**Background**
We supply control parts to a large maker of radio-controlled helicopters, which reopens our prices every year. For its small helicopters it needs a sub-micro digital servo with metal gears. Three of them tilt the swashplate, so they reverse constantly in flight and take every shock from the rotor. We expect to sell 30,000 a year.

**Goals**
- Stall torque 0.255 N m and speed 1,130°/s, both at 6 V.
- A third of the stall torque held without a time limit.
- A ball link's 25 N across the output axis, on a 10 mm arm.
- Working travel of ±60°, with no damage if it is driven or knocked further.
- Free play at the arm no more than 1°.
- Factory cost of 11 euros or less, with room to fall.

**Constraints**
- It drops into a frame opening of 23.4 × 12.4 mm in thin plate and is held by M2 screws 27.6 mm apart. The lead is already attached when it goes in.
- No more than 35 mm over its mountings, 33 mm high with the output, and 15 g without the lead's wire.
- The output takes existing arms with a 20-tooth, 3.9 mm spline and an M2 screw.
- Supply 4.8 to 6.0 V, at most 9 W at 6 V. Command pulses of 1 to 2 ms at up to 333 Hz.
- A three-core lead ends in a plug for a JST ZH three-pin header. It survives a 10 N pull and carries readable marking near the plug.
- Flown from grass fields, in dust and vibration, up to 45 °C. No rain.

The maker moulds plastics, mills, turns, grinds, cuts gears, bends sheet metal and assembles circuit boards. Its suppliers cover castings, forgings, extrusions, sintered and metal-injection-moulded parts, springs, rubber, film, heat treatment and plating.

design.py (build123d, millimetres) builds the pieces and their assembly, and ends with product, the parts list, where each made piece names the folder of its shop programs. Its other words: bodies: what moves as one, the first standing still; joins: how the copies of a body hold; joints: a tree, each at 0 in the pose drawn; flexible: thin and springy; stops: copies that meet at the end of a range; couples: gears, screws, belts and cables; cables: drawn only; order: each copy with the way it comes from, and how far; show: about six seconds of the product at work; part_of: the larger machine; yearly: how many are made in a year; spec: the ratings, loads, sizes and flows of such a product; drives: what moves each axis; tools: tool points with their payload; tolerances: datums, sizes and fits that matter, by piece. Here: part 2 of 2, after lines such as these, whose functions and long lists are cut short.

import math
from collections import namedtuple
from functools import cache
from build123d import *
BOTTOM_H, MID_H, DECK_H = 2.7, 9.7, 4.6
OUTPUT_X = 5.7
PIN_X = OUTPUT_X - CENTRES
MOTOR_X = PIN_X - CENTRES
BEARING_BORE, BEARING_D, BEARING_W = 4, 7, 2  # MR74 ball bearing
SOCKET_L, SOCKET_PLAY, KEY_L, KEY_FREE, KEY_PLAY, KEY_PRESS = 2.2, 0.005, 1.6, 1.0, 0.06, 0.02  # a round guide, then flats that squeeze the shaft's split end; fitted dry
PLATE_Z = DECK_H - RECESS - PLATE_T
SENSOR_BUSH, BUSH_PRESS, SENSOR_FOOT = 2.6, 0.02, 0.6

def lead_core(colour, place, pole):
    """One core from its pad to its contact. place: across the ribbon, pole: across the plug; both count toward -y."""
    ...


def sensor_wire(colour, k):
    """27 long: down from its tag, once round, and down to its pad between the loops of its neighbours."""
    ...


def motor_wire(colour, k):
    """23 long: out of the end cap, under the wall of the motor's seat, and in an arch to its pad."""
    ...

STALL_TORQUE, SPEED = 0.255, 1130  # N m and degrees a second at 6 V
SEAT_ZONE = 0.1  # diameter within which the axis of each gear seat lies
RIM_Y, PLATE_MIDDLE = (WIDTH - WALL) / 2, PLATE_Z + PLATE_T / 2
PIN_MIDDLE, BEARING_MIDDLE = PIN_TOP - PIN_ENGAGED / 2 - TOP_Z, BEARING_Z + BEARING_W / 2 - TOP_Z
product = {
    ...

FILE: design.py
    # Rails: VBAT 4.8 to 6 V, 1.45 A at stall, from the flight controller by the red (+) and black (-) cores to J1;
    #        +3V3, 10 mA, from the regulator U2, for the controller U1 and the potentiometer.
    # Command: pulses of 1 to 2 ms at up to 333 Hz, by the orange core to J1 and through R1 to U1.
    # Motor: H-bridge Q1 to Q4 (1.7 A), each gate switched by U1; the motor's red and blue leads go to M1.
    # Potentiometer: three wires to RV1 (+3V3, wiper to the converter of U1, ground).
    # U1 is programmed through TP1; its program is no part of this design, but must keep short of the end stops, cut the duty to a third in a stall,
    # and in a reversal cut it by as much as the motor's own voltage adds, to stay within 1.45 A.
    # There is no brake and no stop button: without supply the bridge lets go.
    "cables": [lead_core("orange", -1, -1), lead_core("red", 0, 1), lead_core("black", 1, 0),
               sensor_wire("red", -1), sensor_wire("white", 0), sensor_wire("black", 1), motor_wire("red", -1), motor_wire("blue", 1)],
    "order": [
        {"group": "deck", "steps": [{"put": ["Gear deck-1"]}, {"put": ["Gear pin-1"], "from": [0, 0, 1], "travel": 6},
                                    {"put": ["Potentiometer body-1", "Potentiometer shaft-1"], "from": [0, 0, -1], "travel": 13}]},
        *[{"group": f"{stage.lower()} gear", "steps": [{"put": [f"{stage} pinion-1"]}, {"put": [f"{stage} wheel-1"], "from": [0, 0, -1], "travel": 5}]} for stage in ("First", "Second", "Third")],
        {"group": "cover", "steps": [{"put": ["Top cover-1"]}, {"put": ["Bearing inner ring-1", "Bearing outer ring-1"], "from": [0, 0, -1], "travel": 11}]},
        {"group": "board", "steps": [{"put": ["Control board-1"]}, {"put": ["Insulating film-1"], "from": [0, 0, 1], "travel": 3}]},
        {"put": ["Mid case-1"]},
        {"put": ["@deck"], "from": [0, 0, 1], "travel": 10},
        {"put": ["Motor can-1", "Motor shaft-1", "Motor pinion-1"], "from": [0, 0, -1], "travel": 16},  # up to the plate, leads toward their way; the adhesive sets with the deck downward
        *[{"put": [gear], "from": [0, 0, 1], "travel": 9} for gear in ("@first gear", "@second gear", "@third gear", "Output gear-1")],  # teeth and bores greased
        {"put": ["@cover"], "from": [0, 0, 1], "travel": 15},
        {"put": ["@board"], "from": [0, 0, -1], "travel": 4},  # all wires are soldered first, with the board beside the case
        {"put": ["Strain relief-1"], "from": [0, 0, -1], "travel": 5},  # it is part of the lead
        {"put": ["Bottom cover-1"], "from": [0, 0, -1], "travel": 5},
        {"put": [f"Case screw-{k}" for k in (1, 2, 3, 4)], "from": [0, 0, -1], "travel": 23},
        {"put": ["Label-1"], "from": [0, 0, 1], "travel": 7},
        {"put": ["Side sticker-1"], "from": [0, -1, 0], "travel": 5},
        {"put": ["Plug housing-1", "Plug contact-1", "Plug contact-2", "Plug contact-3"], "from": [0, 0, 1], "travel": 30},
        {"put": ["Flag-1"], "from": [0, 0, -1], "travel": 5},
    ],
    # The faces that set the output's end play are held to the rims where deck and cover meet, and the seats to the gear pin's hole.
    "tolerances": {
        "Gear deck": {"datums": [[0, RIM_Y, DECK_H], [PIN_X, 0, PLATE_MIDDLE], [OUTPUT_X, 0, PLATE_MIDDLE]],
                      "features": [{"at": [PIN_X, 0, PLATE_MIDDLE], "size": [-0.03, 0.03], "position": SEAT_ZONE},
                                   {"at": [OUTPUT_X, 0, PLATE_MIDDLE], "size": [-0.045, 0.045], "position": SEAT_ZONE},
                                   {"at": [MOTOR_X, 0, PLATE_MIDDLE], "size": [-0.02, 0.05], "position": SEAT_ZONE},
                                   {"at": [OUTPUT_X, SENSOR_BUSH, PLATE_Z], "place": 0.08}]},
        "Top cover": {"datums": [[0, RIM_Y, 0], [PIN_X, 0, PIN_MIDDLE], [OUTPUT_X, 0, BEARING_MIDDLE]],
                      "features": [{"at": [PIN_X, 0, PIN_MIDDLE], "size": [-0.02, 0.04], "position": SEAT_ZONE},
                                   {"at": [OUTPUT_X, 0, BEARING_MIDDLE], "size": [-0.045, 0.04], "position": SEAT_ZONE},
                                   {"at": [OUTPUT_X, BEARING_D / 2 - 0.3, BEARING_MIDDLE + BEARING_W / 2], "place": 0.07}]},
        "Output gear": {"features": [{"at": [0, 0, SOCKET_L / 2], "size": [0, 0.022]}]},
    },
    "show": [{"move": {"output": angle}, "seconds": seconds} for angle, seconds in ((60, 1), (-60, 1.5), (25, 0.7), (-25, 0.6), (85, 1.2), (0, 1))],
    "spec": {"grams": 12.9, "mates": [["Output gear-1", "M2"]], "volts": 6, "watts": 9, "loads": [{"joint": "output", "newton_metres": STALL_TORQUE}]},
}
